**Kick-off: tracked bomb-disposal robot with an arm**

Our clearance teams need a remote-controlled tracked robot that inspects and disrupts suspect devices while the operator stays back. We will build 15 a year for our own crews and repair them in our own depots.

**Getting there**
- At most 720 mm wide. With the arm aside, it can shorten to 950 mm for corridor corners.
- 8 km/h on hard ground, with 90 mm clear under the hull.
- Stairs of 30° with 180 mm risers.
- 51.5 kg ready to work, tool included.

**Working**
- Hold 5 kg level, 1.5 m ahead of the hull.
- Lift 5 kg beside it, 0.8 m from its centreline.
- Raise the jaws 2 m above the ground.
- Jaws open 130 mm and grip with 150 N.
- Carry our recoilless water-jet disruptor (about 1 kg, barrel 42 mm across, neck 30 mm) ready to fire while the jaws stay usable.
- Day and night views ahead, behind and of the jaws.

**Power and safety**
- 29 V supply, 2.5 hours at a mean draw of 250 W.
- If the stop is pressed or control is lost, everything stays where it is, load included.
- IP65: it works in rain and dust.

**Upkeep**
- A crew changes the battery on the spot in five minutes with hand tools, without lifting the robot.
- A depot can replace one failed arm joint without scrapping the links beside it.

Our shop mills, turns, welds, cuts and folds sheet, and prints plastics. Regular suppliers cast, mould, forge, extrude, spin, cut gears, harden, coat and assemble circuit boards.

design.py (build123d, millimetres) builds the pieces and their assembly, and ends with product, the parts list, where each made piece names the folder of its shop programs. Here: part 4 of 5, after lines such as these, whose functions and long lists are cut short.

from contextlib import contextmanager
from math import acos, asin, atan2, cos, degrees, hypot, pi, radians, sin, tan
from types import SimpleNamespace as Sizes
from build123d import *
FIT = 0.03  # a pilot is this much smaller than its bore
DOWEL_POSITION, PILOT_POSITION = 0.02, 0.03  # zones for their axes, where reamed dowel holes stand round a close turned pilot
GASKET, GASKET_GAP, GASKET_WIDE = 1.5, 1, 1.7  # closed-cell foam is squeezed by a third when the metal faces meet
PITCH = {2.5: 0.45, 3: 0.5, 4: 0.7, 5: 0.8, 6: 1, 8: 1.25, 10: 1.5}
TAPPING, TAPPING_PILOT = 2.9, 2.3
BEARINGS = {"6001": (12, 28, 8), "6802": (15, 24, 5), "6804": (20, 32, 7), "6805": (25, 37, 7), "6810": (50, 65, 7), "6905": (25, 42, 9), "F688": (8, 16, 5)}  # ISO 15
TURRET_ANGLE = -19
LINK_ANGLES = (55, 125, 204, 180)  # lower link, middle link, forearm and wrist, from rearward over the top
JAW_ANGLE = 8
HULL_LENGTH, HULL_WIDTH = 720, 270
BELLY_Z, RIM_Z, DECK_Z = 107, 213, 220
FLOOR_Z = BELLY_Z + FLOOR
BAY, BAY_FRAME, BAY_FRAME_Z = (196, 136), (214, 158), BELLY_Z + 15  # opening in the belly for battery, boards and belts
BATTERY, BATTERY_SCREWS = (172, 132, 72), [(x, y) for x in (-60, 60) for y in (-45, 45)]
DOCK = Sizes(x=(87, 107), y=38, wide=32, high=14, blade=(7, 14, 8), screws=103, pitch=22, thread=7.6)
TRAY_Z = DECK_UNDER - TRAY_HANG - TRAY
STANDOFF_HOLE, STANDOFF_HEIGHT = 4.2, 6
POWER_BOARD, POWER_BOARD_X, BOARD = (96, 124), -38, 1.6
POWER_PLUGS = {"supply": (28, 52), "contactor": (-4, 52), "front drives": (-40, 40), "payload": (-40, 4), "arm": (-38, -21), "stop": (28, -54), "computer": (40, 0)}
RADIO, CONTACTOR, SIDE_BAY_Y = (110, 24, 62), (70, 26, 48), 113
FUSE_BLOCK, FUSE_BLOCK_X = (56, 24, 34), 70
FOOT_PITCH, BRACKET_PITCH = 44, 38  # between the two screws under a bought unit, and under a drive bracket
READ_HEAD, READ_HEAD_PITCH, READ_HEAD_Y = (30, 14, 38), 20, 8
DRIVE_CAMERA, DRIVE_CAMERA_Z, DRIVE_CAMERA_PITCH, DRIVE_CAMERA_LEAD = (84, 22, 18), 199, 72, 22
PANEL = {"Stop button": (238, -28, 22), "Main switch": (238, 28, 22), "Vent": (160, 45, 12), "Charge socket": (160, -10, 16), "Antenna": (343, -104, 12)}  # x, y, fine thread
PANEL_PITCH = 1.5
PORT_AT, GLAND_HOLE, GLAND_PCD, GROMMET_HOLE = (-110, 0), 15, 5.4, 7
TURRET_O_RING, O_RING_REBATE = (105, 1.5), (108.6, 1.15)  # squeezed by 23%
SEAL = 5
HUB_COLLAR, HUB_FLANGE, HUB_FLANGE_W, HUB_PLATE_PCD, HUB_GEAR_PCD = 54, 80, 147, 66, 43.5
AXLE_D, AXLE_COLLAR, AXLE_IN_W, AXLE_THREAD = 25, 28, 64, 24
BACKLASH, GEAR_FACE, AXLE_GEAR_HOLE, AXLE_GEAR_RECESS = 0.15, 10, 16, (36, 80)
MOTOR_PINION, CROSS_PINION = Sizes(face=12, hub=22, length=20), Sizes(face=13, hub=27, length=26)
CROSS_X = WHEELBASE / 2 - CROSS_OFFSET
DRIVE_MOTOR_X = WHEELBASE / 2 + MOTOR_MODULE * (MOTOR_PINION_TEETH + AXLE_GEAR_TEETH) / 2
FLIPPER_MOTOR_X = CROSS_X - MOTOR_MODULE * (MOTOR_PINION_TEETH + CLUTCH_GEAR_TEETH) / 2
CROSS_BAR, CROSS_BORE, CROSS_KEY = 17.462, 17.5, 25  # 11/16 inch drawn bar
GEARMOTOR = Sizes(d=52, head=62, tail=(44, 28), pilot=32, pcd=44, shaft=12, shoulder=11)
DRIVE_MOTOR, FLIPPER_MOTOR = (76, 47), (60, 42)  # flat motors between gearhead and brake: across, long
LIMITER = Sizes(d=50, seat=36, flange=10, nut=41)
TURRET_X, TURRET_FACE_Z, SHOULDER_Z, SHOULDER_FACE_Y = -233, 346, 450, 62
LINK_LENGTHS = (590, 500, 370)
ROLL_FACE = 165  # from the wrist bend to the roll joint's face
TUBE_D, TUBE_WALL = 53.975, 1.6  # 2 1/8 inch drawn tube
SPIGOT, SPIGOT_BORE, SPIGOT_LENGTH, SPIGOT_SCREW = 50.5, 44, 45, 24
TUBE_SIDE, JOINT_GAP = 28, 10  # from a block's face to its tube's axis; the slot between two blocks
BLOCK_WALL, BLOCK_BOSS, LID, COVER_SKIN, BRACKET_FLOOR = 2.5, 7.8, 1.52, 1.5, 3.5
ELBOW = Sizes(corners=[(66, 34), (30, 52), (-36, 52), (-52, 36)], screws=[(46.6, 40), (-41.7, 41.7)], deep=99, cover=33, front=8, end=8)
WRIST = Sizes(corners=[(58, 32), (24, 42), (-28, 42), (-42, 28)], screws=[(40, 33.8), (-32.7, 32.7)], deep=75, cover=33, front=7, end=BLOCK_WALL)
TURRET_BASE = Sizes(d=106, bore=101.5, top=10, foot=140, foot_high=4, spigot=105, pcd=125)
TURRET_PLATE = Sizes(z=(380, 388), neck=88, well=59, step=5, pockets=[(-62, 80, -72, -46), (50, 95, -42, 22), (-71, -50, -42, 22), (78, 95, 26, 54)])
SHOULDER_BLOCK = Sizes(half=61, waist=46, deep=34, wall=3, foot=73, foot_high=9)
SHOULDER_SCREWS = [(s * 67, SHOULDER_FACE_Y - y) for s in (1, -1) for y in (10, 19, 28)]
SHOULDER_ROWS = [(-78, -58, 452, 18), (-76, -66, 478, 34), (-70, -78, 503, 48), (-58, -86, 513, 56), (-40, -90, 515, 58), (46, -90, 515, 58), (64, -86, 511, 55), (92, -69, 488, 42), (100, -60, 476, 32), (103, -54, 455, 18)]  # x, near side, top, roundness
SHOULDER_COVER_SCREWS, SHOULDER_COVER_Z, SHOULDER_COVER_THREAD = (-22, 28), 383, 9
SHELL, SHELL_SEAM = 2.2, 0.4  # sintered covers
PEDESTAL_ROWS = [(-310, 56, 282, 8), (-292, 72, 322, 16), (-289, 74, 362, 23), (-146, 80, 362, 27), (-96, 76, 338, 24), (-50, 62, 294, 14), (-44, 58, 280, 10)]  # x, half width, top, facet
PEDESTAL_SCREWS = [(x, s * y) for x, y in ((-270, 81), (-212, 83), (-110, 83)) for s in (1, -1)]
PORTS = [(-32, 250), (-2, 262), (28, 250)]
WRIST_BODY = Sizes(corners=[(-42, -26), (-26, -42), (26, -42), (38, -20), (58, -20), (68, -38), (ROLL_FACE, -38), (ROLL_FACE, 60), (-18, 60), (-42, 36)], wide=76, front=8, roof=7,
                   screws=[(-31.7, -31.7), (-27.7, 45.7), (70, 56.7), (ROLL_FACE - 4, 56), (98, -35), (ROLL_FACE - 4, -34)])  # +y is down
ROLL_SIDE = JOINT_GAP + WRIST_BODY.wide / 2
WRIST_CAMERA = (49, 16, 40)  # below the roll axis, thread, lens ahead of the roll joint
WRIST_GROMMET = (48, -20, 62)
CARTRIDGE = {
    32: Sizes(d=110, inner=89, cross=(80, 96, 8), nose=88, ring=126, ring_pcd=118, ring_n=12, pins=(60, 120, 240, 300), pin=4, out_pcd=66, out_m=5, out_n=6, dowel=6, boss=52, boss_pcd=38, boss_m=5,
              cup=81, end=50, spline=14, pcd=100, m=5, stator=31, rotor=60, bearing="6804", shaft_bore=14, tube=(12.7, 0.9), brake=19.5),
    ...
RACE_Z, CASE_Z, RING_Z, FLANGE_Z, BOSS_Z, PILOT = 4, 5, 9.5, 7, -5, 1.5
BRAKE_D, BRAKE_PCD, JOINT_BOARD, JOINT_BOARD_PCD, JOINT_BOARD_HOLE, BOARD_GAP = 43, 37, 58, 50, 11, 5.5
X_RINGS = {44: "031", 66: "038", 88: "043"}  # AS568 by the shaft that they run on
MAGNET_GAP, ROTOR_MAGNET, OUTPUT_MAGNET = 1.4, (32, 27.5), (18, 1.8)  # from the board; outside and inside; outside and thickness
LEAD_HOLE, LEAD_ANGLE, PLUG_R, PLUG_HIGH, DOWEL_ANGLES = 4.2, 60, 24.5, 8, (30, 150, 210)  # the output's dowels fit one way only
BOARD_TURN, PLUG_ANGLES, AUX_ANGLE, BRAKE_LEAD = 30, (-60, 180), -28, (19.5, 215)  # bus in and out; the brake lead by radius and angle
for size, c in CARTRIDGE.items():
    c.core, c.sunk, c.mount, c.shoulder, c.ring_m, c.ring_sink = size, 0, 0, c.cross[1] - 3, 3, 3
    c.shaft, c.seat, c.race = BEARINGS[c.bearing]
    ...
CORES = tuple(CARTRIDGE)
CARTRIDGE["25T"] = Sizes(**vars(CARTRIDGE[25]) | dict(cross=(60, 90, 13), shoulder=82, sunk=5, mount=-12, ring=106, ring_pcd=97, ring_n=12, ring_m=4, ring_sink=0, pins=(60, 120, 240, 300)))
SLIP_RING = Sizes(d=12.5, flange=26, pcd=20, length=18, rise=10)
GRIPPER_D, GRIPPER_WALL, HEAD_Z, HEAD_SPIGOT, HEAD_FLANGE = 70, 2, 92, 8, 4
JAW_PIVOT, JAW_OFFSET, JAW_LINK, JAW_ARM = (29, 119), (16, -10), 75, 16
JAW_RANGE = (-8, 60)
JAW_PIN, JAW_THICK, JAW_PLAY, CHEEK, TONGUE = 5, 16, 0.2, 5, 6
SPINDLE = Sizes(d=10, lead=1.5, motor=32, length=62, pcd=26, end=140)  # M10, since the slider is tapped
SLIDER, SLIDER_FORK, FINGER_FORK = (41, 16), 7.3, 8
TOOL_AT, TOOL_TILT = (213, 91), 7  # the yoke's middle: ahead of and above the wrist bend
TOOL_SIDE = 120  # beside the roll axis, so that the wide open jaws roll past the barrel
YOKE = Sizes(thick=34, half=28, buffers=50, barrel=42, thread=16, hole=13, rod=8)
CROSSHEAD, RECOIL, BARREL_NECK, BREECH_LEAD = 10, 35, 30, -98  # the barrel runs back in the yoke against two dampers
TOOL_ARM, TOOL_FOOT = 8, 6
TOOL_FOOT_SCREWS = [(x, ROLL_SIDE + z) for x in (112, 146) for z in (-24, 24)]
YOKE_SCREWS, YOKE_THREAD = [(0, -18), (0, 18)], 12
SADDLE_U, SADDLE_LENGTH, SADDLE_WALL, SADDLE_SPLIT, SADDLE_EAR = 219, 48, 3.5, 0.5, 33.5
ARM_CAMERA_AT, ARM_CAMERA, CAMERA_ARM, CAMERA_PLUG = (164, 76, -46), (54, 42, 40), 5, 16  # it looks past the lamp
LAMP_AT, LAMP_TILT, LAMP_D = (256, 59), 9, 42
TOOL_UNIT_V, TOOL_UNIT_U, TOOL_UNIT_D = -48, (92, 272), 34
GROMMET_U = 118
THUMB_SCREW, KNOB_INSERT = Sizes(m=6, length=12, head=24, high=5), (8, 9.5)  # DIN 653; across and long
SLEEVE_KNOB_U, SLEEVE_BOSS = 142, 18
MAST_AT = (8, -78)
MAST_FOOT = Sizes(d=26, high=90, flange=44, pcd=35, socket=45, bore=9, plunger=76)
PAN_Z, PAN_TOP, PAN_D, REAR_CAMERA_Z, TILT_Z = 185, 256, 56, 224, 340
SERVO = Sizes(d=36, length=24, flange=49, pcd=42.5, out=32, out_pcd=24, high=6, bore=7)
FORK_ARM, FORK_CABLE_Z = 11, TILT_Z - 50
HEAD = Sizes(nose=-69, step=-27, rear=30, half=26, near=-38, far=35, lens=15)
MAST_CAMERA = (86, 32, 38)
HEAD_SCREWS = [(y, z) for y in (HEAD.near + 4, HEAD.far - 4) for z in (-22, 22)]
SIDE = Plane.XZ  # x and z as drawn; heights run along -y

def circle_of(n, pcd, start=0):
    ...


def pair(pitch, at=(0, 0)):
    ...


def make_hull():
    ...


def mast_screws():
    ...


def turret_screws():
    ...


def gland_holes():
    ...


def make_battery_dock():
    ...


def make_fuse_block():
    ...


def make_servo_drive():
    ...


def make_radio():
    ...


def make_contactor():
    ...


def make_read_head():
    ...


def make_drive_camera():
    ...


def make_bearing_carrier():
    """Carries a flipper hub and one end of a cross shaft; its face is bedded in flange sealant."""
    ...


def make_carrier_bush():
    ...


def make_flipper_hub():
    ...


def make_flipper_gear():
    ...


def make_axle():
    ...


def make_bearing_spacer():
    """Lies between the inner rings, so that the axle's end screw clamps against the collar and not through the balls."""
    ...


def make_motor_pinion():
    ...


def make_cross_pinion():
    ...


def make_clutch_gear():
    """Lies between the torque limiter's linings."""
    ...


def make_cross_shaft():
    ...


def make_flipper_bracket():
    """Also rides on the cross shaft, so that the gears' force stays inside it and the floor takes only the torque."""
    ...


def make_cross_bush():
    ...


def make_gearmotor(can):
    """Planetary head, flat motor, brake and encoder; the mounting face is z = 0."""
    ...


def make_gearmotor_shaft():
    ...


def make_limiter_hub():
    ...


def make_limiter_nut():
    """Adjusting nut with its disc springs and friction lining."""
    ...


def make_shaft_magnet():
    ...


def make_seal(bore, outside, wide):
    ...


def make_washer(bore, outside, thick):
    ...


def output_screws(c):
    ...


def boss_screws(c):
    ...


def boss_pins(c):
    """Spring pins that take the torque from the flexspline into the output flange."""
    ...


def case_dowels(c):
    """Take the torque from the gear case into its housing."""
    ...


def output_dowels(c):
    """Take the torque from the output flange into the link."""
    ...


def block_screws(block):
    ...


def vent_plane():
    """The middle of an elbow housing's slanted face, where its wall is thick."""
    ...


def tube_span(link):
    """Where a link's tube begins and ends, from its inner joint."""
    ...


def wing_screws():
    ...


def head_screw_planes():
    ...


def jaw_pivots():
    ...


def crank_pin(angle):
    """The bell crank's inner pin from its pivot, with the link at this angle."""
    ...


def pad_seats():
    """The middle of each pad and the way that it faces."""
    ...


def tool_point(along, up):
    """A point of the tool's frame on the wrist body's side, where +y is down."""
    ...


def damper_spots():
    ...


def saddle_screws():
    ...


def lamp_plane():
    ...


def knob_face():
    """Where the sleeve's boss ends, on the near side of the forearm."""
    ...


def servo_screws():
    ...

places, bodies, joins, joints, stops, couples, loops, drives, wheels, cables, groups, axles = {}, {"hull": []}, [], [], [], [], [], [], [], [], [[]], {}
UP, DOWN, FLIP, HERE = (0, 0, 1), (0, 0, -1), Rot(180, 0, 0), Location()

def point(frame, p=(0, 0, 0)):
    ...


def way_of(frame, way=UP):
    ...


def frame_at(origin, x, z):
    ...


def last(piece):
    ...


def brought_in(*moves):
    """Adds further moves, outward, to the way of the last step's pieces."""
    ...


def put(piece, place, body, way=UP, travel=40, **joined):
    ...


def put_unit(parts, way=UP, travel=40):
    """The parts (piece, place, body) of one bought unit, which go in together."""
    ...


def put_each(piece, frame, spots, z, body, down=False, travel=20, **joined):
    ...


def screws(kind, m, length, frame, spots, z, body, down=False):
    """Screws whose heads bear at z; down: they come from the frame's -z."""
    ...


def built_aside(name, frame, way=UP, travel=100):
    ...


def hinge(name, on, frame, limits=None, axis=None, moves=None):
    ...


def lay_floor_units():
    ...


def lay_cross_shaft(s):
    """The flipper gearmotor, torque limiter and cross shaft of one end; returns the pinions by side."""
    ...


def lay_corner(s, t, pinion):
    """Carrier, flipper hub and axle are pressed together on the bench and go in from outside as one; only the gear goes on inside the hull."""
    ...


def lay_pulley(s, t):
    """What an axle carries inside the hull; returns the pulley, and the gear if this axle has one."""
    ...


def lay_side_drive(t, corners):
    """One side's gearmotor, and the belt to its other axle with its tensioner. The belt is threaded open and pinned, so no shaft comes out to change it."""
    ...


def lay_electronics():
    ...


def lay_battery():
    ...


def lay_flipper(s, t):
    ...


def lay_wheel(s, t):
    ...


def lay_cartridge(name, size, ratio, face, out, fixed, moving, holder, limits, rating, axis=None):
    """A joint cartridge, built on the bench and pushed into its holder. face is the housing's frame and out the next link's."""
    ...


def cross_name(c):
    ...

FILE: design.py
def lay_slip_ring(board, fixed, moving, tube):
    top = SLIP_RING.rise + LID
    put_each(f"Standoff M3x{SLIP_RING.rise}", board, circle_of(3, JOINT_BOARD_PCD), 0, fixed)
    put("Slip ring plate", board * Pos(0, 0, SLIP_RING.rise), fixed)
    screws("Button", 3, 6, board, circle_of(3, JOINT_BOARD_PCD), top, fixed)
    capsule = put_unit([("Slip ring", board * Pos(0, 0, top), fixed), ("Slip ring rotor", board * Pos(0, 0, top), moving)])
    joins.append([capsule[1], tube, "glue"])
    screws("Cap", 2.5, 4, board, circle_of(3, SLIP_RING.pcd), top + 2, fixed)

ARM = Pos(TURRET_X, 0, 0) * Rot(0, 0, TURRET_ANGLE)
TUBE_Y = [SHOULDER_FACE_Y + JOINT_GAP + TUBE_SIDE - k * (JOINT_GAP + 2 * TUBE_SIDE) for k in range(3)]


def arm_frame(joint, y, angle, facing):
    """A frame on a pitch joint's axis (0 is the shoulder), with x at an angle from rearward and z along facing * y."""
    links = list(zip(LINK_LENGTHS, LINK_ANGLES))[:joint]
    origin = sum(length * cos(radians(a)) for length, a in links), y, SHOULDER_Z + sum(length * sin(radians(a)) for length, a in links)
    return ARM * frame_at(origin, (cos(radians(angle)), 0, sin(radians(angle))), (0, facing, 0))


def housing_face(joint):
    return arm_frame(joint, TUBE_Y[joint - 1] - TUBE_SIDE, LINK_ANGLES[joint - 1] + 180, -1) if joint else arm_frame(0, SHOULDER_FACE_Y, 0, 1)


def link_face(joint):
    return arm_frame(joint, TUBE_Y[joint - 1] - TUBE_SIDE, LINK_ANGLES[joint], -1) if joint else arm_frame(0, SHOULDER_FACE_Y, LINK_ANGLES[0], 1)


def tube_frame(link):
    return arm_frame(link, TUBE_Y[link], LINK_ANGLES[link], 1)


TURRET_FACE, TURRET_OUT, WRIST_FRAME = Pos(TURRET_X, 0, TURRET_FACE_Z), ARM * Pos(0, 0, TURRET_FACE_Z), link_face(3)
ROLL_FRAME = WRIST_FRAME * frame_at((ROLL_FACE, 0, ROLL_SIDE), UP, (1, 0, 0))
TOOL_FRAME = WRIST_FRAME * frame_at((*tool_point(0, 0), ROLL_SIDE + TOOL_SIDE), DOWN, (cos(radians(TOOL_TILT)), sin(radians(TOOL_TILT)), 0))
MAST = Pos(*MAST_AT, DECK_Z)
LINKS = ("turret", "lower link", "middle link", "forearm", "wrist")
# Load chart: the computer works out the arm's moment from the joint angles, the shoulder's current and the inertial unit, and stops any move that would leave a margin under 1.25 against tipping
#   ahead and behind: 5 kg at the full 1.88 m with that end's flippers down; the front pair then holds 150 N m of its rated 175
#   to the side on wheels: 120 N m of the 154 that tip it, which is 5 kg at 0.9 m or the empty gripper at 1.5 m
#   to the side on tracks: 80 N m of 102, which is 5 kg at 0.6 m or the empty gripper at 1 m
PITCH_JOINTS = [("shoulder", 32, 160, (0, 200), (276, 430, 12)),  # 2.3 N m x 160 x 0.75; the level arm with its payload asks 244
                ("elbow", 25, 160, (-155, 155), (150, 229, 15)),  # 1.25 N m x 160 x 0.75; asks 141
                ("second elbow", 25, 120, (-150, 150), (108, 217, 20)),  # 1.25 N m x 120 x 0.72; asks 70
                ("wrist bend", 17, 120, (-120, 120), (33, 60, 30))]  # 0.4 N m x 120 x 0.7; asks 29


def lay_output(c, out, link, body):
    """The screws that hold a link on its joint, and the bush in its cable way."""
    floor = JOINT_GAP + BRACKET_FLOOR
    screws("Cap", c.out_m, 16, out, output_screws(c), floor, body)
    put(f"Cable bush {c.cable_way}", out * Pos(0, 0, floor), body, travel=12, press=link)


def lay_turret():
    base = Pos(TURRET_X, 0, DECK_Z)
    put("O-ring", base * Pos(0, 0, -O_RING_REBATE[1] / 2), "hull")
    holder = put("Turret base", base, "hull")
    screws("Cap", 6, 10, HERE, turret_screws(), DECK_Z + TURRET_BASE.foot_high, "hull")
    lay_cartridge("turret", "25T", 120, TURRET_FACE, TURRET_OUT, "hull", "turret", holder, (-180 - TURRET_ANGLE, 180 - TURRET_ANGLE), (108, 217, 25))
    lay_output(CARTRIDGE["25T"], TURRET_OUT, put("Turret plate", TURRET_OUT, "turret"), "turret")
    put("Shoulder housing", ARM * Pos(0, SHOULDER_FACE_Y, SHOULDER_Z), "turret")
    screws("Cap", 5, 16, ARM, SHOULDER_SCREWS, TURRET_PLATE.z[1] + SHOULDER_BLOCK.foot_high, "turret")
    put("Pedestal nose", HERE, "hull", (-1, 0, 0), 110)
    with built_aside("pedestal cover", HERE, (1, 0, 0), 140):
        put("Pedestal cover", HERE, "hull", None)
        for y, z in PORTS:
            port = frame_at((PEDESTAL_ROWS[-1][0], y, z), (0, 1, 0), (1, 0, 0))
            put("Payload socket", port, "hull")
            put("Socket nut", port * Pos(0, 0, -SHELL - 3), "hull", DOWN, 12)
    for side in (1, -1):
        screws("Button", 4, 10, HERE, [spot for spot in PEDESTAL_SCREWS if spot[1] * side > 0], DECK_Z + 4, "hull")
        brought_in([0, side * 60, 0])


def lay_lid(lid, gasket, block, frame, spots, body):
    put(gasket, frame * Pos(0, 0, -GASKET_GAP), body, glue=block)
    put(lid, frame, body)
    screws("Button", 3, 8, frame, spots, LID, body)


def lay_pitch_joint(k):
    name, size, ratio, (low, high), rating = PITCH_JOINTS[k]
    c, face, out, fixed, moving = CARTRIDGE[size], housing_face(k), link_face(k), LINKS[k], LINKS[k + 1]
    drawn = LINK_ANGLES[k] - (LINK_ANGLES[k - 1] if k else 0)
    holder = last(("Shoulder housing", "Elbow housing", "Elbow housing", "Wrist housing")[k])
    lay_cartridge(name, size, ratio, face, out, fixed, moving, holder, (low - drawn, high - drawn), rating, way_of(ARM, (0, -1, 0)))
    if k:
        block, kind = (WRIST, "Wrist") if k == 3 else (ELBOW, "Elbow")
        back = face * Pos(0, 0, -block.deep) * FLIP
        put(kind + " gasket", back * Pos(0, 0, -GASKET_GAP), fixed, glue=holder)
        put(kind + " cover", back, fixed)
        screws("Cap", 3, 40, back, block_screws(block), block.cover, fixed)
        if k < 3:
            put("Vent", face * vent_plane().location, fixed, travel=12)
    else:
        put("Shoulder gasket", ARM * Pos(0, SHOULDER_FACE_Y - SHOULDER_BLOCK.wall, 0) * SIDE.location, fixed, [(0, 0, 3), (0, 140, 0)], glue=holder)
        put("Skirt seal", ARM, fixed, (0, -1, 0), 160, glue="Turret plate-1")
        put("Shoulder cover", ARM, fixed, UP, 140)
        screws("Tapping", TAPPING, 13, ARM * SIDE.location, wing_screws(), -SHOULDER_FACE_Y, fixed, True)
        screws("Button", 3, 8, ARM * SIDE.location, [(x, SHOULDER_COVER_Z) for x in SHOULDER_COVER_SCREWS], -SHOULDER_ROWS[4][1], fixed)
    if k < 3:
        with built_aside(moving, out):
            root = put("Elbow bracket" if k else "Shoulder bracket", out, moving, None)
            tube = put(("Lower tube", "Middle tube", "Forearm tube")[k], tube_frame(k), moving, (1, 0, 0), 50, glue=root)
            put("Wrist housing" if k == 2 else "Elbow housing", housing_face(k + 1), moving, (-1, 0, 0), 50, glue=tube)
            start, end = tube_span(k)
            for side in (1, -1):
                screws("Button", 3, 5, tube_frame(k), [(start + SPIGOT_SCREW, 0), (end - SPIGOT_SCREW, 0)], side * TUBE_D / 2, moving, side < 0)
    else:
        root = put("Wrist body", out, moving)
    lay_output(c, out, root, moving)
    if k < 3:
        lay_lid("Bracket lid", "Elbow gasket", root, out * Pos(0, 0, JOINT_GAP + 2 * TUBE_SIDE), block_screws(ELBOW), moving)


def lay_wrist():
    put("Wrist camera", WRIST_FRAME * frame_at((ROLL_FACE, WRIST_CAMERA[0], ROLL_SIDE), UP, (1, 0, 0)), "wrist")
    lay_cartridge("wrist roll", 17, 120, ROLL_FRAME, ROLL_FRAME, "wrist", "gripper", "Wrist body-1", None, (33, 60, 60))
    put("Tool lead grommet", WRIST_FRAME * Pos(*WRIST_GROMMET) * SIDE.location, "wrist", travel=8, press="Wrist body-1")
    lay_lid("Wrist lid", "Wrist lid gasket", "Wrist body-1", WRIST_FRAME * Pos(0, 0, JOINT_GAP + WRIST_BODY.wide), WRIST_BODY.screws, "wrist")


def lay_gripper():
    g, c, pin_z = ROLL_FRAME, CARTRIDGE[17], lambda angle: JAW_PIVOT[1] + crank_pin(angle)[1]
    put("Gripper base", g, "gripper")
    screws("Cap", c.out_m, 16, g, output_screws(c), JOINT_GAP + BRACKET_FLOOR, "gripper")
    mount, reach = g * Pos(0, 0, HEAD_Z - 2), (JAW_LINK * sin(radians(JAW_ANGLE)), JAW_LINK * cos(radians(JAW_ANGLE)))
    dowel = lambda plane, spot, length, body, tight: put(f"Dowel {JAW_PIN}x{length}", plane * Pos(*spot, -length / 2), body, travel=length + 8, press=tight)
    sides = [(name, g * Rot(0, 0, angle) * SIDE.location) for name, angle in (("left", 0), ("right", 180))]
    with built_aside("gripper head", g):
        head = put("Gripper head", g, "gripper", None)
        motor = put_unit([("Spindle motor", mount, "gripper"), ("Spindle", mount, "spindle")], DOWN, 60)
        screws("Cap", 3, 12, g, pair(SPINDLE.pcd), HEAD_Z + HEAD_FLANGE, "gripper")
        with built_aside("slider and cranks", g, UP, 50):
            slider, cranks = put("Slider", g * Pos(0, 0, pin_z(JAW_ANGLE)), "slider", None), {}
            for side, plane in sides:
                cranks[side] = put("Jaw crank", plane * Pos(*JAW_PIVOT) * Rot(0, 0, -JAW_ANGLE), side + " crank", (1, 0, 0))
                pin = (JAW_PIVOT[0] + crank_pin(JAW_ANGLE)[0], pin_z(JAW_ANGLE))
                dowel(plane, pin, JAW_THICK, side + " crank", cranks[side])
                loops.append({"between": ["slider", side + " crank"], "type": "slot", "at": point(plane, pin), "axis": way_of(plane), "along": way_of(plane, (1, 0, 0))})
        for side, plane in sides:
            inner, outer = jaw_pivots()
            tips = [(x + reach[0], z + reach[1]) for x, z in (inner, outer)]
            dowel(plane, inner, 26, "gripper", head)
            put("Jaw link", plane * Pos(*outer) * Rot(0, 0, -JAW_ANGLE), side + " link", (1, 0, 0))
            dowel(plane, outer, 26, "gripper", head)
            finger = put("Finger", plane * Pos(*tips[0]), side + " finger", (0, 1, 0))
            for tip in tips:
                dowel(plane, tip, 26, side + " finger", finger)
            for (x, y), way in pad_seats():
                put("Finger pad", plane * frame_at((tips[0][0] + x, tips[0][1] + y, 0), (way[1], -way[0], 0), (*way, 0)), side + " finger", travel=4, glue=finger)
            hinge(side + " crank", "gripper", plane * Pos(*inner))
            hinge(side + " link", "gripper", plane * Pos(*outer))
            hinge(side + " finger", side + " crank", plane * Pos(*tips[0]))
            loops.append({"between": [side + " link", side + " finger"], "at": point(plane, tips[1]), "axis": way_of(plane)})
    for plane in head_screw_planes():
        screws("Button", 3, 8, g * plane.location, [(0, 0)], GRIPPER_D / 2, "gripper")
    stroke = [pin_z(angle) - pin_z(JAW_ANGLE) for angle in JAW_RANGE]
    joints.append({"name": "slider", "type": "slide", "on": "gripper", "moves": "slider", "at": point(g, (0, 0, pin_z(JAW_ANGLE))), "axis": way_of(g)})
    joints[-1]["range"] = stroke
    hinge("grip", "gripper", mount, [mm * 360 / SPINDLE.lead for mm in stroke], way_of(g, DOWN), "spindle")
    couples.append({"follows": "slider", "drive": "grip", "ratio": SPINDLE.lead / 360, "between": [slider, motor[1]]})
    drives.append({"joint": "grip", "by": motor, "rated": 2.1, "peak": 3, "speed": 540})


def lay_tool():
    roof = WRIST_FRAME * SIDE.location
    put("Tool arm", WRIST_FRAME, "wrist", (0, -1, 0))
    screws("Cap", 4, 12, roof, TOOL_FOOT_SCREWS, WRIST_BODY.wide / 2 + TOOL_FOOT, "wrist")
    with built_aside("tool", WRIST_FRAME):
        yoke = put("Tool yoke", TOOL_FRAME, "wrist", None)
        put("Tool barrel", TOOL_FRAME, "recoil", UP, 70)
        crosshead = put("Recoil crosshead", TOOL_FRAME, "recoil", DOWN)
        put("Tool breech", TOOL_FRAME, "recoil", DOWN)
        for spot in damper_spots():
            damper = put_unit([("Recoil damper", TOOL_FRAME * Pos(*spot), "recoil"), ("Damper rod", TOOL_FRAME * Pos(*spot), "wrist")], DOWN)
    screws("Cap", 6, 16, WRIST_FRAME, [tool_point(*p) for p in YOKE_SCREWS], ROLL_SIDE + TOOL_SIDE - YOKE.half - TOOL_ARM, "wrist", True)
    # The dampers pass on 300 N at most, which is 35 N m at the wrist bend; their springs run the barrel forward again
    joints.append({"name": "recoil", "type": "slide", "on": "wrist", "moves": "recoil", "at": point(TOOL_FRAME), "axis": way_of(TOOL_FRAME, DOWN), "range": [0, RECOIL], "holds_by": damper})
    stops.extend({"joint": "recoil", "at": at, "between": between} for at, between in ((0, [crosshead, yoke]), (RECOIL, damper)))


def lay_forearm_fittings():
    f, top = tube_frame(2), tube_frame(2) * frame_at((0, 0, 0), (1, 0, 0), (0, 1, 0))
    with built_aside("saddle", f, (0, 1, 0), 60):
        saddle = put("Saddle", f, "forearm", None)
        put("Arm lamp", f * lamp_plane().location, "forearm", UP, 70)
        screws("Button", 4, 10, f, [LAMP_AT], LAMP_D / 2 + 3.5, "forearm")
        put("Arm camera", f * Pos(*ARM_CAMERA_AT), "forearm", (0, 1, 0))
        put_each("Thumb screw", f, [ARM_CAMERA_AT[:2]], ARM_CAMERA_AT[2] - ARM_CAMERA[2] / 2 - CAMERA_ARM, "forearm", True)
        put("Knob insert", f * Pos(SLEEVE_KNOB_U, 0, knob_face()), "forearm", DOWN, 15, glue=saddle)
        screws("Button", 6, 12, f, [ARM_CAMERA_AT[:2]], ARM_CAMERA_AT[2] + ARM_CAMERA[2] / 2 + CAMERA_ARM, "forearm")
    with built_aside("cradle", f, (0, -1, 0), 60):
        cradle = put("Cradle", f, "forearm", None)
        put("Tool control unit", f * Pos(0, TOOL_UNIT_V, 0), "forearm", (-1, 0, 0), 90)
        screws("Button", 4, 10, top, [(SADDLE_U + 14, 0)], TOOL_UNIT_V - TOOL_UNIT_D / 2 - 3, "forearm", True)
    screws("Tapping", TAPPING, 16, top, saddle_screws(), 9, "forearm")
    joins.extend([half, "Forearm tube-1", "clamp"] for half in (saddle, cradle))
    put_each("Thumb screw", f, [(SLEEVE_KNOB_U, 0)], -TUBE_D / 2 - THUMB_SCREW.length, "forearm", True)
    put("Grommet", top * Pos(GROMMET_U, 0, TUBE_D / 2), "forearm", travel=8, press="Forearm tube-1")  # the two lead holes under the clamp are potted


def lay_mast():
    m, head = MAST, MAST * Pos(0, 0, TILT_Z)
    put("Mast foot", m, "hull")
    screws("Cap", 4, 10, HERE, mast_screws(), DECK_Z + 4, "hull")
    post = put("Mast post", m, "hull", travel=50)
    put("Plunger", m * frame_at((0, 0, MAST_FOOT.plunger), (0, 1, 0), (1, 0, 0)), "hull")
    put("Pan housing", m, "hull", glue=post)
    rear = m * frame_at((PAN_D / 2 + 3, 0, REAR_CAMERA_Z), (0, 1, 0), (1, 0, 0))
    put("Rear camera", rear, "hull")
    screws("Tapping", TAPPING, 9.5, rear, pair(44), 2, "hull")
    pan, tilt = m * Pos(0, 0, PAN_TOP), head * frame_at((0, HEAD.near, 0), UP, (0, -1, 0))
    panner = put_unit([("Servo case", pan, "hull"), ("Servo output", pan, "mast fork")])
    screws("Tapping", TAPPING, 9.5, pan, servo_screws(), 2, "hull")
    fork = put("Mast fork", m, "mast fork")
    put("Grommet", pan * Pos(0, 0, SERVO.high + 6), "mast fork", travel=8, press=fork)
    screws("Button", 3, 8, pan, pair(SERVO.out_pcd), SERVO.high + 6, "mast fork")
    with built_aside("camera head", HERE, (0, 1, 0)):
        put("Camera head", head, "camera head", None)
        put("Mast camera", head, "camera head", (1, 0, 0), 100)
        put("Mast lamp", head * Pos(6, HEAD.lens, HEAD.half), "camera head")
        tilter = put_unit([("Servo case", tilt, "camera head"), ("Servo output", tilt, "mast fork")])
        screws("Tapping", TAPPING, 9.5, tilt, servo_screws(), 2, "camera head")
        back = head * frame_at((HEAD.rear, 0, 0), (0, 1, 0), (1, 0, 0))
        put("Head cover", back, "camera head")
        screws("Tapping", TAPPING, 9.5, back, HEAD_SCREWS, 3, "camera head")
    screws("Button", 3, 16, tilt, pair(SERVO.out_pcd), SERVO.high + 2 + FORK_ARM, "mast fork")
    put("Grommet", tilt * Pos(0, 0, SERVO.high + 2 + FORK_ARM), "mast fork", travel=8, press=fork)
    hinge("pan", "hull", pan, (-170, 170), moves="mast fork")
    hinge("tilt", "mast fork", tilt, (-45, 90), [0, 1, 0], "camera head")
    drives.extend({"joint": joint, "by": by, "rated": 1, "peak": 2, "speed": 60} for joint, by in (("pan", panner), ("tilt", tilter[::-1])))


def lay_out():
    put("Hull", HERE, "hull", None)
    lay_floor_units()
    for s in (-1, 1):
        pinions = lay_cross_shaft(s)
        for t in (-1, 1):
            lay_corner(s, t, pinions[t])
    corners = {(s, t): lay_pulley(s, t) for s in (-1, 1) for t in (-1, 1)}
    for t in (-1, 1):
        lay_side_drive(t, corners)
    lay_electronics()
    for corner in corners:
        lay_flipper(*corner)
    lay_turret()
    lay_mast()
    for k in range(len(PITCH_JOINTS)):
        lay_pitch_joint(k)
    lay_wrist()
    lay_gripper()
    lay_tool()
    lay_forearm_fittings()
    for corner in corners:
        lay_wheel(*corner)
    lay_battery()
    lay_cables()


def copies(piece, shape):
    return [place * shape for place in places[piece]]


# ================================================================ cables
# Rails
#   29 V pack (24 to 33.6 V, 60 A fuse): battery > dock > main switch > contactor > fuse block, and the return from its stud to the dock, all in single 10 mm2 cores (7 mm, 75 A)
#   29 V drive rail, behind the contactor: a 40 A fuse and a pair of single 6 mm2 cores (5 mm, 50 A) for each end's two servo drives; a 15 A fuse, 1.5 mm2 and the power board's 10 A fuse for the arm bus (8 A)
#     the drives' supply limits are set to 19 A for a track and 7 A for a flipper pair, so that with the arm they ask the pack's 60 A at most; their 30 A peak is phase current, at low speed
#   29 V logic, ahead of the contactor: a 7.5 A fuse and 1 mm2 to the power board
#   charge: socket > dock, 1 mm2, through a 10 A fuse of its own and a blocking switch inside the pack
#   12 V 5 A, made on the power board and on while the main switch is: computer, radio, drive and mast cameras, mast lamp, payload sockets, contactor coil
#   3.3 V 0.3 A, made on each joint board from the arm bus: controller, encoders, CAN
# What drives or reads each unit, and its cable
#   2 drive and 2 flipper motors with their brakes and encoders: one servo drive each; motor cable
#   2 flipper encoders: the flipper's servo drive; sensor cable
#   6 arm motors (8 A peak), their brakes, rotor and output encoders: the joint board behind each; motor and brake leads; the two encoder chips are on the board's back, 0.5 mm from their magnet rings
#   gripper motor: its own driver on the arm bus, behind the slip ring
#   pan and tilt actuators: their own drivers; mast cables
#   arm camera, tool control unit and through it the arm lamp: the bus at the wrist bend's board; wrist camera: the bus at the wrist roll's board
#     a switch on each joint board gives the one video line to that board's camera or to the boards beyond it, as the operator picks over CAN
#     the tool control unit fires only while the computer's release keeps coming over CAN: jaws fully open, and the barrel's line within 0.35 m of the shoulder and both elbows
#   stop button: in series with the contactor's coil and the computer's watchdog switch; with the drive rail off, all friction brakes close
# Each lead ends in a keyed plug or a ring terminal; the arm bus's flat plugs, 4 by 6 mm end on, pass the cable tubes. The tray's and the mast's leads leave enough slack to lift these out. Plugs and slack aren't drawn
def cable(d, *legs):
    """A cable along legs (body, frame, corner points), bent to three diameters at each corner."""
    route = [(body, Vector(point(frame, p))) for body, frame, points in legs for p in points]
    ways = [(b - a).normalized() for (_, a), (_, b) in zip(route, route[1:])]
    marks = [(*route[0], ways[0])]
    for (body, corner), before, after in zip(route[1:], ways, ways[1:]):
        back = 3.05 * d * tan(radians(before.get_angle(after)) / 2)
        marks += [(body, corner - before * back, before), (body, corner + after * back, after)]
    marks.append((*route[-1], ways[-1]))
    kept = [mark for mark, following in zip(marks, marks[1:]) if (mark[1] - following[1]).length > 0.6] + marks[-1:]
    cables.append({"d": d, "finish": "black rubber", "through": [[body, [round(v, 2) for v in spot], [round(v, 4) for v in way]] for body, spot, way in kept]})


def in_hull(d, *points):
    cable(d, ("hull", HERE, points))


def from_plug(name, rise, beside=0):
    x, y = POWER_PLUGS[name]
    return [(POWER_BOARD_X + x, y + beside, z) for z in (TRAY_Z + STANDOFF_HEIGHT + BOARD, rise)]


def lay_hull_cables():
    low = FLOOR_Z + 3.5  # under the belts
    dock, contactor, fuses, back = (DOCK.x[1], BAY_FRAME_Z + DOCK.high / 2), FLOOR_Z + CONTACTOR[2], FLOOR_Z + FUSE_BLOCK[2], FUSE_BLOCK_X + FUSE_BLOCK[0] / 2
    in_hull(7, (dock[0], 29, dock[1]), (238, 26, 136), (238, 26, 186))  # dock to main switch
    in_hull(7, (dock[0], 47, dock[1]), (132, 47, dock[1]), (160, 66, 113.5), (160, 105, 113.5), (back, 105, 114))  # return
    in_hull(7, (227.8, 32, 202), (205, 40, 204), (150, 70, 207), (70, 70, 207), (5, 112, 207), (5, 112, contactor))  # main switch to contactor
    in_hull(7, (22, 112, contactor), (22, 112, 182), (68, 112, 182), (68, 112, fuses))  # contactor to fuse block
    in_hull(5, (5, 122, contactor), (5, 122, 192), (80, 122, 192), (80, 122, fuses))  # logic supply to its fuse
    in_hull(4, *from_plug("supply", 208), (14, 59, 208), (45, 62, 198), (90, 112, 198), (90, 112, fuses))
    in_hull(4, *from_plug("contactor", 209), (-10, 70, 209), (56, 104, 195), (56, 104, fuses))  # arm bus
    in_hull(2.5, *from_plug("contactor", 204, 3.5), (-20, 112, 204), (-20, 112, contactor))  # coil
    in_hull(3, *from_plug("stop", 209), (238, -54, 209), (238, -39, 209))
    in_hull(3, *from_plug("computer", 204.5), (21, 0, 204.5))
    in_hull(3, *from_plug("front drives", 205), (-262, 40, 205), (-262, 40, 127.5))  # CAN
    in_hull(3, (83, -40, 200), (120, -44, 202), (262, -44, 203), (262, -40, 127.5))  # CAN, rear drives
    in_hull(4, (152, -10, 209.5), (130, -10, 209.5), (99, 22, 206), (97, DOCK.y, 170), (97, DOCK.y, BAY_FRAME_Z + DOCK.high))  # charge socket to dock
    in_hull(3, (83, 5, 201), (290, 2, 201), (335, DRIVE_CAMERA_LEAD, DRIVE_CAMERA_Z), (HULL_LENGTH / 2, DRIVE_CAMERA_LEAD, DRIVE_CAMERA_Z))
    in_hull(3, (21, -34, 202), (12, -34, 202), (0, -34, 211), (-290, -34, 208), (-335, -DRIVE_CAMERA_LEAD, DRIVE_CAMERA_Z), (-HULL_LENGTH / 2, -DRIVE_CAMERA_LEAD, DRIVE_CAMERA_Z))
    in_hull(3, (44, -42, 200), (44, -72, 200), (44, -72, 160), (44, -101, 160))  # computer to radio
    in_hull(3, (55, -121, 116), (320, -121, 116), (*PANEL["Antenna"][:2], 150), (*PANEL["Antenna"][:2], DECK_Z - 12))
    for (y, z), beside, (u, v) in zip(PORTS, (-4, 0, 4), gland_holes()):
        in_hull(3, *from_plug("payload", 204.5, beside), (PORT_AT[0] + u, v, 204.5), (PORT_AT[0] + u, v, z), (-80, y, z), (PEDESTAL_ROWS[-1][0] - 12, y, z))
    for k in range(2):  # fuse block to each end's servo drives, plus and minus
        y, inner = 104 + 15 * k, 24 + 7 * k
        in_hull(5, (47, y, fuses), (47, y, 172), (-70, y, 172), (-70, y, low), (-170 - 7 * k, y, low), (-170 - 7 * k, inner, low), (-202, inner, low))
        in_hull(5, (back, 114 + 7 * k, low), (170 + 7 * k, 114 + 7 * k, low), (170 + 7 * k, inner, low), (202, inner, low))
    for s in (-1, 1):
        end, side = lambda d, *points: cable(d, ("hull", Rot(0, 0, 90 - 90 * s), points)), READ_HEAD_Y + READ_HEAD[1] / 2
        for x in (258, 266):  # on to the second drive
            end(5, (x, 16, 127.5), (x, 16, 144), (x, -16, 144), (x, -16, 127.5))
        end(3, (250, 16, 127.5), (250, 16, 138), (250, -16, 138), (250, -16, 127.5))  # CAN
        end(5, (202, 40, low), (180, 40, low), (FLIPPER_MOTOR_X, 108, low), (FLIPPER_MOTOR_X, 108, 143))
        end(5, (274, -36, 120), (285, -36, 120), (DRIVE_MOTOR_X, -66, 120), (DRIVE_MOTOR_X, -66, 143))
        end(2.5, (CROSS_X, side, 116), (CROSS_X, side + 9, 116), (202, side + 9, 116))


def at_plug(c, angle, rise=PLUG_HIGH + 12.3):
    """Down onto a joint board's plug, in its housing's frame."""
    return [(*circle_of(1, 2 * PLUG_R, angle)[0], c.board - BOARD - z) for z in (rise, 0)]


def through_joint(c):
    """From a board's outgoing plug into the cable tube."""
    top, plug = at_plug(c, PLUG_ANGLES[1])
    return [plug, top, (0, 0, top[2])]


def from_tube(c, gallery, side, angle):
    """Out of an arm tube, along the gallery beside the cartridge, and round onto a plug."""
    down = at_plug(c, angle)
    return [(110, side, -TUBE_SIDE), (gallery, side, -TUBE_SIDE), (gallery, side, down[0][2]), *down]


def lay_arm_bus():
    """Two power cores, a CAN pair and a video line, loose in a braided sleeve, from board to board; it twists in each joint's cable tube."""
    sizes = [CARTRIDGE[size] for size in (25, *(joint[1] for joint in PITCH_JOINTS), 17)]
    faces = [TURRET_FACE * Pos(0, 0, -CARTRIDGE["25T"].sunk), *(housing_face(k) for k in range(len(PITCH_JOINTS))), ROLL_FRAME]
    holders, small, middle, floor = ("hull", *LINKS), CARTRIDGE[17], JOINT_GAP + TUBE_SIDE, TURRET_PLATE.z[1] + 3
    for c, face, body in zip(sizes, faces, holders):
        pad = circle_of(1, 2 * PLUG_R, LEAD_ANGLE)[0]
        cable(3, (body, face, [(*c.lead, c.rear + 0.3), (*c.lead, c.back - 1), (*pad, c.board + 4), (*pad, c.board)]))
        cable(1.5, (body, face, [(*circle_of(1, 2 * BRAKE_LEAD[0], BRAKE_LEAD[1])[0], z) for z in (c.back - c.brake, c.board)]))
    first, second = at_plug(sizes[0], PLUG_ANGLES[0])[1], at_plug(sizes[1], PLUG_ANGLES[0])
    cable(4, ("hull", HERE, from_plug("arm", 207.5)), ("hull", TURRET_FACE, [(*first[:2], 207.5 - TURRET_FACE_Z)]), ("hull", faces[0], [first]))
    cable(4, ("hull", faces[0], through_joint(sizes[0])), ("turret", ARM, [(0, 0, floor), (second[0][0], SHOULDER_FACE_Y + second[0][2], floor)]), ("turret", faces[1], second))
    for k in range(3):
        cable(4, (LINKS[k], faces[k + 1], through_joint(sizes[k + 1])), (LINKS[k + 1], link_face(k), [(0, 0, middle), (70, 0, middle), (SADDLE_U, 0, middle + 7)]),
              (LINKS[k + 1], faces[k + 2], from_tube(sizes[k + 2], 48.5 if k == 2 else 52, -8, PLUG_ANGLES[0])))
    inlet = at_plug(small, PLUG_ANGLES[0], 45)
    cable(4, ("forearm", faces[4], through_joint(small)), ("wrist", WRIST_FRAME, [(0, 0, ROLL_SIDE + inlet[0][0])]), ("wrist", ROLL_FRAME, inlet))
    tail = small.board - BOARD - SLIP_RING.rise - LID - SLIP_RING.length
    cable(3, ("wrist", ROLL_FRAME, [*at_plug(small, PLUG_ANGLES[1], small.board - BOARD - tail + 10)[::-1], (0, 0, tail - 10), (0, 0, tail)]))
    cable(3, ("gripper", ROLL_FRAME, [(0, 0, tail + SLIP_RING.length - 10), (0, 0, HEAD_Z - 2 - SPINDLE.length)]))
    cable(2.5, ("wrist", ROLL_FRAME, [*at_plug(small, AUX_ANGLE, 9)[::-1], (0, -WRIST_CAMERA[0], small.board - BOARD - 9), (0, -WRIST_CAMERA[0], -26)]))


def lay_fitting_cables():
    f, face, c = tube_frame(2), housing_face(3), CARTRIDGE[17]
    plug, unit_top = ARM_CAMERA_AT[0] - ARM_CAMERA[0] / 2 - CAMERA_PLUG, TOOL_UNIT_V + TOOL_UNIT_D / 2
    cable(3, ("forearm", f, [(plug, *ARM_CAMERA_AT[1:]), (98, *ARM_CAMERA_AT[1:]), (80, 42, -10), (GROMMET_U, 42, 0), (GROMMET_U, 10, 0), (SADDLE_U, 10, 7)]), ("forearm", face, from_tube(c, 44, 6, AUX_ANGLE + 6)))
    cable(2.5, ("forearm", f, [(SADDLE_U + 1.6, unit_top, 0), (SADDLE_U + 1.6, -9, 0)]), ("forearm", face, from_tube(c, 42, 0.5, AUX_ANGLE - 6)))
    cable(3, ("forearm", f, [(SADDLE_U - 1.8, v, 0.5) for v in (unit_top, 35.5)]))  # two cores to the lamp
    over = c.board - BOARD - 6
    cable(1.8, ("forearm", f, [(SADDLE_U, unit_top, -2.2), (SADDLE_U, -14, -2.2)]), ("forearm", face, [*from_tube(c, 38, 12, 0)[:2], (38, 12, over), (2.1, 2.1, over), (2.1, 2.1, c.board + 10)]),
          ("wrist", WRIST_FRAME, [(0, -3, -10), (0, -3, WRIST_GROMMET[2] - 22), (WRIST_GROMMET[0] - 14, -3, WRIST_GROMMET[2]), (WRIST_GROMMET[0], -3, WRIST_GROMMET[2]), (WRIST_GROMMET[0], -75, WRIST_GROMMET[2])]),
          ("recoil", TOOL_FRAME, [(70, 0, BREECH_LEAD - 50), (50, 0, BREECH_LEAD), (20, 0, BREECH_LEAD)]))


def lay_mast_cables():
    """One lead each for the camera head, the rear camera and the pan actuator."""
    low, loop, under, camera = 203.5, HEAD.near - SERVO.high - FORK_ARM - 14, PAN_TOP - SERVO.length, HEAD.lens - MAST_CAMERA[1] / 2
    head, rear, pan = gland_holes()
    riser = lambda x, hole, top: [("hull", HERE, [(x, -42, low)]), ("hull", MAST, [(*hole, low - DECK_Z), (*hole, top)])]
    cable(3, *riser(36, head, under - 20), ("mast fork", MAST, [(0, 0, under - 4), (0, 0, FORK_CABLE_Z), (0, loop, FORK_CABLE_Z), (0, loop, TILT_Z)]), ("camera head", MAST, [(0, camera, TILT_Z)]))
    cable(3, *riser(31, rear, REAR_CAMERA_Z - 4), ("hull", MAST, [(PAN_D / 2 + 3, 0, REAR_CAMERA_Z - 4)]))
    cable(3, *riser(26, pan, under - 20), ("hull", MAST, [(-12, 4, under - 6), (-12, 4, under)]))
    cable(2.5, ("camera head", MAST, [(9, HEAD.near + SERVO.length, TILT_Z), (9, camera, TILT_Z)]))


def lay_cables():
    lay_hull_cables()
    lay_arm_bus()
    lay_fitting_cables()
    lay_mast_cables()


# ================================================================ what each piece is
AL, STRONG, SHEET, GEAR_STEEL, ACETAL = "aluminium 6061-T6", "aluminium 7075-T6", "aluminium 5052-H32", "case-hardening steel 16MnCr5", "acetal (POM)"
BLACK, DARK, RUBBER, PLASTIC = "#26262b anodised aluminium", "#26262b paint", "black rubber", "#242428 plastic"
MADE = [
    (AL, BLACK, ["Hull", "Bearing carrier", "Drive bracket", "Flipper bracket", "Tensioner post", "Turret base", "Lower tube", "Middle tube", "Forearm tube", "Elbow cover", "Wrist cover", "Gripper base", "Tool yoke", "Recoil crosshead", "Mast foot"]),
    (STRONG, BLACK, ["Deck", "Flipper hub", "Inner plate", "Mirrored inner plate", "Outer plate", "Tool arm", "Mast post", "Turret plate", "Shoulder housing", "Shoulder bracket", "Elbow housing", "Elbow bracket", "Wrist housing", "Wrist body", "Gripper head", "Jaw crank", "Jaw link", "Finger"]
     + [f"{piece} {size}" for piece in ("Gear case", "Bearing ring") for size in CARTRIDGE]),
    (STRONG, "aluminium", ["Axle", "Cross shaft", "Axle sleeve", "Axle spacer", "Bearing spacer", "Roller axle", "Drive hub"] + [f"Output flange {size}" for size in CARTRIDGE] + [f"Rotor shaft {size}" for size in CORES]),
    (AL, "aluminium", [f"{piece} {size}" for piece in ("Motor housing", "End shield", "Cable tube") for size in CORES]),
    (SHEET, BLACK, ["Battery hatch", "Bracket lid", "Wrist lid"]),
    (SHEET, "aluminium", ["Tray", "Slip ring plate"]),
    (SHEET, "#c3c6cc paint", ["Rim half"]),
    (GEAR_STEEL, "blackened steel", ["Clutch gear", "Motor pinion", "Cross pinion", "Flipper gear", "Axle gear"]),
    ("stainless steel 303", "stainless steel", ["Idler axle"]),
    ("phosphor bronze", "bronze", ["Slider"]),
    (ACETAL, PLASTIC, ["Sprocket", "Idler", "Tensioner wheel", "Roller", "Roller bar", "Guide bar"]),
    ("PA12", PLASTIC, ["Saddle", "Cradle", "Pan housing", "Mast fork", "Camera head", "Head cover"]),
    ("PA12", "#2a2a34 paint", ["Shoulder cover", "Pedestal nose", "Pedestal cover"]),
    ("foam", RUBBER, ["Deck gasket", "Hatch gasket", "Shoulder gasket", "Elbow gasket", "Wrist gasket", "Wrist lid gasket"]),  # closed-cell EPDM, adhesive on one side
    ("rubber NR", "#b89a1c rubber", ["Finger pad"]),
    ("FR4", "green plastic", ["Joint board", "Power board"]),
]


def thread(d, start, end, male=False, pitch=None):
    return {"male": male, "d": d, "pitch": pitch or PITCH[d], "from": list(start), "to": list(end)}


def tapped(spots, m, z0, z1):
    return [thread(m, (*spot, z0), (*spot, z1)) for spot in spots]


def bought(what, grams, finish="steel", material=None, threads=None):
    return {"bought": what, "grams": grams, "finish": finish, **({"material": material} if material else {}), **({"threads": threads} if threads else {})}

def bought_units():
    stud = lambda d, length, pitch=PANEL_PITCH: [thread(d, (0, 0, 0), (0, 0, -length), True, pitch)]
    neck, half, shaft_end = BARREL_NECK - 2, YOKE.thick / 2 + CROSSHEAD, GEARMOTOR.shoulder + MOTOR_PINION.length - 0.2
    damper = "hydraulic pull damper M16x1.5, 35 mm stroke, 150 N, with return spring and M8 rod end"
    tool, limiter, capsule = "recoilless water-jet disruptor, sold complete", "friction torque limiter 50 mm 100 N m, set to 80, bore 17.5 keyed", "capsule slip ring 12.5 mm, 8 ways, 2 A"
    servo, spindle = "sealed hollow-shaft servo actuator 12 V 1 N m with absolute encoder", "spindle motor 29 V 20 W with gearhead 86:1, encoder, CAN driver and M10 screw output"
    units = {
        "Battery": bought("lithium-ion pack 8S7P 29 V 700 Wh 60 A with main and charge fuses, protection board, thermistor and blade contacts", 3100, "#30343c plastic", threads=tapped(BATTERY_SCREWS, 4, 0, 8)),
        "Battery dock": bought("floating blind-mate socket with two 75 A blades and four charge and signal contacts", 22, PLASTIC),
        "Battery strap": bought("webbing pull strap 20 x 110 with two eyelets", 2, PLASTIC, "webbing"),
        "Fuse block": bought("fuse block 58 V with fuses of 40, 40, 15 and 7.5 A and a return stud", 60, PLASTIC, threads=tapped(pair(FOOT_PITCH), 3, 0, 6)),
        "Servo drive": bought("brushless servo drive 48 V 15 A, 30 A peak, CAN, brake output", 60, "#3a4a66 paint", threads=tapped(pair(FOOT_PITCH), 3, 0, 6)),
        "Radio": bought("COFDM radio modem 12 V 6 W", 140, "aluminium", threads=tapped(pair(FOOT_PITCH), 3, 0, 6)),
        "Contactor": bought("sealed contactor 80 A, coil 12 V", 130, PLASTIC, threads=tapped(pair(FOOT_PITCH), 3, 0, 6)),
        "Computer": bought("embedded computer 12 V 10 W with inertial unit, CAN, Ethernet switch and video inputs", 110, "aluminium"),
        "Flipper encoder head": bought("multiturn absolute encoder read head 5 V", 20, PLASTIC, threads=tapped(pair(READ_HEAD_PITCH), 3, 0, 6)),
        "Flipper encoder magnet": bought("encoder magnet ring 33 x 17.5", 15),
        "Drive camera": bought("sealed day and night camera 12 V with two LEDs", 45, DARK),
        "Stop button": bought("emergency stop button M22, two break contacts, IP67", 45, "#b01c18 plastic", threads=stud(22, 12)),
        "Main switch": bought("battery switch M22 60 A, IP67", 55, PLASTIC, threads=stud(22, 12)),
        "Vent": bought("pressure vent M12", 3, PLASTIC, threads=stud(12, 8)),
        "Charge socket": bought("charge and tether socket M16 with cap, IP67", 18, DARK, threads=stud(16, 12)),
        "Antenna": bought("whip antenna 2.4 GHz on a spring base, M12", 90, PLASTIC, threads=stud(12, 12)),
        "Payload socket": bought("payload socket M16 with cap, IP67", 25, DARK, threads=stud(16, 12, 1)),
        "Socket nut": bought("panel nut M16x1", 2.6, threads=[thread(16, (0, 0, 0), (0, 0, 3), pitch=1)]),
        "Limiter hub": bought(limiter, 160, threads=[thread(LIMITER.seat - 2, (0, 0, GEAR_FACE), (0, 0, GEAR_FACE + 10), True, 1), thread(4, (0, -LIMITER.d / 2, -LIMITER.flange / 2), (0, -CROSS_BORE / 2, -LIMITER.flange / 2))]),
        "Limiter nut": bought("torque limiter adjusting nut with disc springs, lining and lock washer", 60, threads=[thread(LIMITER.seat - 2, (0, 0, 0), (0, 0, 10), pitch=1)]),
        "Pulley": bought("timing pulley AT10, 22 teeth, flanged, bore 25 keyed", 140, "aluminium"),
        "Inner belt": bought("timing belt 16 AT10 1200, steel cords, with a pin joint", 115, RUBBER, "rubber"),
        "Track": bought("aramid-corded rubber track belt 54 wide with cleats and two rows of 61 drive lugs", 490, RUBBER, "rubber"),
        "Tyre": bought("bar-tread tyre 13 x 5.00-6 with inner tube and rim tape", 1150, RUBBER, "rubber"),
        "Valve": bought("rubber valve stem TR13 of the inner tube", 8, RUBBER, "rubber"),
        "Wheel knob": bought("three-lobe knob M8x16, stainless, with a locking patch", 45, "stainless steel", threads=stud(8, 16, PITCH[8])),
        "Hub seal": bought("rotary lip seal NBR 54x65x5", 7, RUBBER, "rubber NBR"),
        "Axle seal": bought("rotary lip seal NBR 28x42x5", 6, RUBBER, "rubber NBR"),
        "Key 8x36": bought("parallel key DIN 6885 A 8x7x36", 15),
        "Key 5x25": bought("parallel key DIN 6885 A 5x5x25", 5),
        "Cross bush": bought("polymer plain bush 11/16 x 25/32 x 5/16 inch", 1, PLASTIC, ACETAL),
        "Carrier bush": bought("flanged PTFE-lined plain bush 15x17x12", 5, "bronze"),
        "Skirt seal": bought("self-adhesive closed-cell EPDM foam tape 3 x 1.5, cut to length", 0.5, RUBBER, "foam"),
        "Retaining ring": bought("push-in toothed retaining ring for a 28 mm bore, stainless", 1, "stainless steel"),
        "Washer M6": {"bought": "ISO7089 M6"}, "Lock nut M4": {"bought": "ISO10511 M4"},
        "O-ring": {"bought": "ORING {}x{}".format(*TURRET_O_RING), "finish": RUBBER, "material": "rubber NBR"},
        "Lead sleeve": bought("silicone cable grommet sleeve 3.2 x 4.2 x 6", 0.1, RUBBER, "silicone"),
        "Axle washer": bought("large washer 8.4x30x2", 10),
        "Pinion washer": bought("large washer 4.3x16x1.5", 2),
        "Clinch standoff": {"bought": f"STANDOFF M3x{STANDOFF_HEIGHT}"},
        "Slip ring": bought(capsule, 10, PLASTIC), "Slip ring rotor": bought(capsule, 3, PLASTIC),
        "Servo case": bought(servo, 65, DARK), "Servo output": bought(servo, 20, DARK, threads=tapped(pair(SERVO.out_pcd), 3, SERVO.high + 2, 2.2)),
        "Spindle motor": bought(spindle, 210, threads=tapped(pair(SPINDLE.pcd), 3, 0, -7)),
        "Spindle": bought(spindle, 40, threads=[thread(SPINDLE.d, (0, 0, 4), (0, 0, SPINDLE.end - HEAD_Z + 2), True, SPINDLE.lead)]),
        "Wrist camera": bought("bullet camera 9 to 36 V with LED ring, M16", 30, DARK, threads=stud(WRIST_CAMERA[1], 12, 1)),
        "Arm camera": bought("sealed day and night camera 9 to 36 V", 110, DARK, threads=[thread(6, (0, 0, s * ARM_CAMERA[2] / 2), (0, 0, s * (ARM_CAMERA[2] / 2 - 10))) for s in (1, -1)]),
        "Thumb screw": bought("knurled thumb screw DIN 653 M6x12, stainless", 19, "stainless steel", threads=stud(THUMB_SCREW.m, THUMB_SCREW.length, PITCH[THUMB_SCREW.m])),
        "Knob insert": bought("threaded insert for plastics M6, 8 x 9.5, brass", 2, "brass", threads=tapped([(0, 0)], THUMB_SCREW.m, 0, KNOB_INSERT[1])),
        "Arm lamp": bought("LED lamp 9 to 36 V 5 W with aiming laser", 140, "#8d8d94 paint", threads=[thread(4, (LAMP_D / 2, 0, 0), (LAMP_D / 2 - 8, 0, 0))]),
        "Tool control unit": bought("isolated two-step tool switch unit 9 to 36 V with CAN release lock and lamp output", 150, DARK, threads=[thread(4, (SADDLE_U + 14, -TOOL_UNIT_D / 2, 0), (SADDLE_U + 14, 8 - TOOL_UNIT_D / 2, 0))]),
        "Tool barrel": bought(tool + ", front", 450, DARK, threads=[thread(neck, (0, 0, -half), (0, 0, -half - 20), True, PANEL_PITCH)]),
        "Tool breech": bought(tool + ", rear", 600, "stainless steel", threads=[thread(neck, (0, 0, -half), (0, 0, -half - 22), False, PANEL_PITCH)]),
        "Recoil damper": bought(damper, 190, "stainless steel", threads=[thread(YOKE.thread, (0, 0, -half), (0, 0, CROSSHEAD - 0.5 - half), True, PANEL_PITCH)]),
        "Damper rod": bought(damper, 30, "stainless steel", threads=[thread(YOKE.rod, (0, 0, -YOKE.thick / 2), (0, 0, 4), True)]),
        "Grommet": bought("split sealing grommet 7 mm for a 3 mm cable", 1, RUBBER, "rubber"),
        "Tool lead grommet": bought("split sealing grommet 7 mm for a 1.8 mm cable", 1, RUBBER, "rubber"),
        "Deck grommet": bought("split sealing grommet 15 mm for three 3 mm cables", 2, RUBBER, "rubber"),
        "Plunger": bought("indexing plunger M6 with pull ring", 10, DARK, threads=[thread(6, (0, 0, MAST_FOOT.d / 2), (0, 0, 7.6), True)]),
        "Rear camera": bought("sealed day and night camera 12 V, flanged", 80, DARK),
        "Mast camera": bought("sealed day and night zoom camera 12 V", 130, DARK, threads=[thread(8, (6, HEAD.lens, MAST_CAMERA[2] / 2), (6, HEAD.lens, MAST_CAMERA[2] / 2 - 10))]),
        "Mast lamp": bought("LED lamp 12 V 3 W on an M8 stud", 50, DARK, threads=stud(8, 15, PITCH[8])),
    }
    for piece, what, grams in (("Drive gearmotor", "flat brushless motor 76 mm, 29 V 350 W with gearhead 14:1, encoder and spring brake", 1250), ("Flipper gearmotor", "flat brushless motor 60 mm, 29 V 120 W with gearhead 216:1, encoder and spring brake", 1200)):
        units[piece] = bought(what, grams, DARK, threads=tapped(circle_of(4, GEARMOTOR.pcd, 45), 4, 0, -10))
        units[piece + " shaft"] = bought(what, 55, threads=tapped([(0, 0)], 4, shaft_end, shaft_end - 12))
    for size, (gears, motor, torque, brake, holds) in {32: (890, 630, 2.3, 150, 2.2), 25: (420, 310, 1.25, 105, 1.4), 17: (150, 120, 0.4, 85, 0.5)}.items():
        c = CARTRIDGE[size]
        for ratio in (120, 160):
            what = f"strain wave reducer component set size {size}, {ratio}:1, {len(boss_pins(c))} pin holes in the flexspline"
            units[f"Circular spline {size} i{ratio}"], units[f"Wave generator {size} i{ratio}"] = bought(what, round(0.47 * gears)), bought(what, round(0.32 * gears))
            units[f"Flexspline {size} i{ratio}"] = bought(what, round(0.21 * gears), threads=tapped(boss_screws(c), c.boss_m, BOSS_Z, BOSS_Z - 2 * c.boss_m))
        what, holder = f"frameless brushless motor {c.inner} mm, 29 V, {torque} N m", f"permanent-magnet power-off friction brake {BRAKE_D} mm, 24 V, {holds} N m"
        units[f"Stator {size}"], units[f"Rotor {size}"] = bought(what, round(0.72 * motor), "copper"), bought(what, round(0.28 * motor))
        units[f"Brake {size}"], units[f"Brake disc {size}"] = bought(holder, brake - 10), bought(holder, 10)
        units[f"Joint seal {size}"] = bought(f"X-ring seal NBR AS568-{X_RINGS[c.nose]}", 1, RUBBER, "rubber NBR")
        units[f"Rotor magnet {c.shaft}"], units[f"Output magnet {round(c.tube[0])}"] = bought(f"encoder magnet ring, 28 poles, {ROTOR_MAGNET[0]} x {c.shaft}", 8), bought(f"encoder magnet ring, 2 poles, {OUTPUT_MAGNET[0]} x {c.tube[0]}", 2)
        units[f"Cable bush {c.cable_way}"] = bought(f"open cable grommet {c.cable_way} mm", 1, RUBBER, "rubber")
    for side, share in (("outer", 0.6), ("inner", 0.4)):
        for size, grams in {32: 110, 25: 90, 17: 25, "25T": 300}.items():
            units[f"Bearing {cross_name(CARTRIDGE[size])} {side}"] = bought("crossed roller bearing {}x{}x{}".format(*CARTRIDGE[size].cross), round(share * grams))
        units[f"Bearing 6810 {side}"] = bought("sealed ball bearing 6810, 50x65x7", round(share * 52))
        units[f"Bearing 6905 {side}"] = bought("sealed ball bearing 6905, 25x42x9", round(share * 42))
        units[f"Bearing F688 {side}"] = bought("sealed stainless flanged ball bearing F688-2RS, 8x16x5", round(share * 4.5, 1), "stainless steel")
    return units


def piece_list():
    made = {name: {"folder": name.lower().replace(" ", "_"), "material": material, "finish": finish} for material, finish, names in MADE for name in names}
    made["Slider"]["threads"] = [thread(SPINDLE.d, (0, 0, -SLIDER[1] / 2), (0, 0, SLIDER[1] / 2), pitch=SPINDLE.lead)]
    units, standards = bought_units(), {"Cap": "ISO4762", "Button": "ISO7380", "Sunk": "ISO10642", "Set": "ISO4026", "Hex": "ISO4017", "Tapping": "TAPPING"}

    def standard(name):
        kind, *words = name.split()
        if kind == "Standoff":
            length = int(words[0].split("x")[1])
            return bought(f"hexagon spacer {words[0]}, male and female", round(0.16 * length), "brass", threads=[thread(3, (0, 0, 0), (0, 0, -5), True), thread(3, (0, 0, length), (0, 0, length - 7))])
        if kind == "Spring":
            d, length = map(int, words[1].split("x"))
            return bought(f"slotted spring pin ISO 8752 {words[1]}, spring steel", round(0.004 * d * d * length, 1), "blackened steel")
        if kind in standards:
            return {"bought": f"{standards[kind]} {words[1].removeprefix('ST')}", "finish": "stainless steel" if kind == "Button" else "blackened steel"}
        return {"bought": f"{'BEARING' if kind == 'Bearing' else 'ISO2338'} {words[0]}"}

    return {name: made.get(name) or units.get(name) or standard(name) for name in places}


def tolerances():
    """Where pilot and dowel holes are cut in two set-ups, the mill's zero is taken from the turned pilot, and both are held close."""
    def placed(pilot, pilot_z, spots, hole_z):
        return {"features": [{"at": [0, pilot / 2, pilot_z], "position": PILOT_POSITION}] + [{"at": [round(x, 3), round(y, 3), hole_z], "position": DOWEL_POSITION} for x, y in spots]}

    t, w = CARTRIDGE["25T"], CARTRIDGE[17]
    top = TURRET_FACE_Z + t.mount - DECK_Z
    return {"Turret base": placed(t.d, top - 2, case_dowels(t), top - 2),
            "Gear case 25T": placed(t.d - FIT, t.mount - 2, case_dowels(t), t.mount + 2),
            "Gripper base": placed(w.cross[0] + FIT, FLANGE_Z - 2, output_dowels(w), FLANGE_Z + 2),
            "Output flange 17": placed(w.cross[0], FLANGE_Z - 2, output_dowels(w), FLANGE_Z - 2)}


if __name__ == "__main__":
    lay_out()
    assembly = Compound(children=[
        *copies("Hull", make_hull()),  # Hull
        *copies("Servo drive", make_servo_drive()),  # Servo drive
        *copies("Radio", make_radio()),  # Radio
        *copies("Contactor", make_contactor()),  # Contactor
        *copies("Fuse block", make_fuse_block()),  # Fuse block
        *copies("Battery dock", make_battery_dock()),  # Battery dock
        *copies("Flipper encoder head", make_read_head()),  # Flipper encoder head
        *copies("Drive camera", make_drive_camera()),  # Drive camera
        *copies("Cross shaft", make_cross_shaft()),  # Cross shaft
        *copies("Limiter hub", make_limiter_hub()),  # Limiter hub
        *copies("Clutch gear", make_clutch_gear()),  # Clutch gear
        *copies("Limiter nut", make_limiter_nut()),  # Limiter nut
        *copies("Flipper bracket", make_flipper_bracket()),  # Flipper bracket
        *copies("Cross bush", make_cross_bush()),  # Cross bush
        *copies("Flipper gearmotor", make_gearmotor(FLIPPER_MOTOR)),  # Flipper gearmotor
        *copies("Flipper gearmotor shaft", make_gearmotor_shaft()),  # Flipper gearmotor shaft
        *copies("Motor pinion", make_motor_pinion()),  # Motor pinion
        *copies("Pinion washer", make_washer(4.3, 16, 1.5)),  # Pinion washer
        *copies("Flipper encoder magnet", make_shaft_magnet()),  # Flipper encoder magnet
        *copies("Cross pinion", make_cross_pinion()),  # Cross pinion
        *copies("Bearing carrier", make_bearing_carrier()),  # Bearing carrier
        *copies("Carrier bush", make_carrier_bush()),  # Carrier bush
        *copies("Hub seal", make_seal(HUB_COLLAR, BEARINGS["6810"][1], SEAL)),  # Hub seal
        *copies("Flipper hub", make_flipper_hub()),  # Flipper hub
        *copies("Axle seal", make_seal(AXLE_COLLAR, BEARINGS["6905"][1], SEAL)),  # Axle seal
        *copies("Flipper gear", make_flipper_gear()),  # Flipper gear
        *copies("Axle", make_axle()),  # Axle
        *copies("Bearing spacer", make_bearing_spacer()),  # Bearing spacer
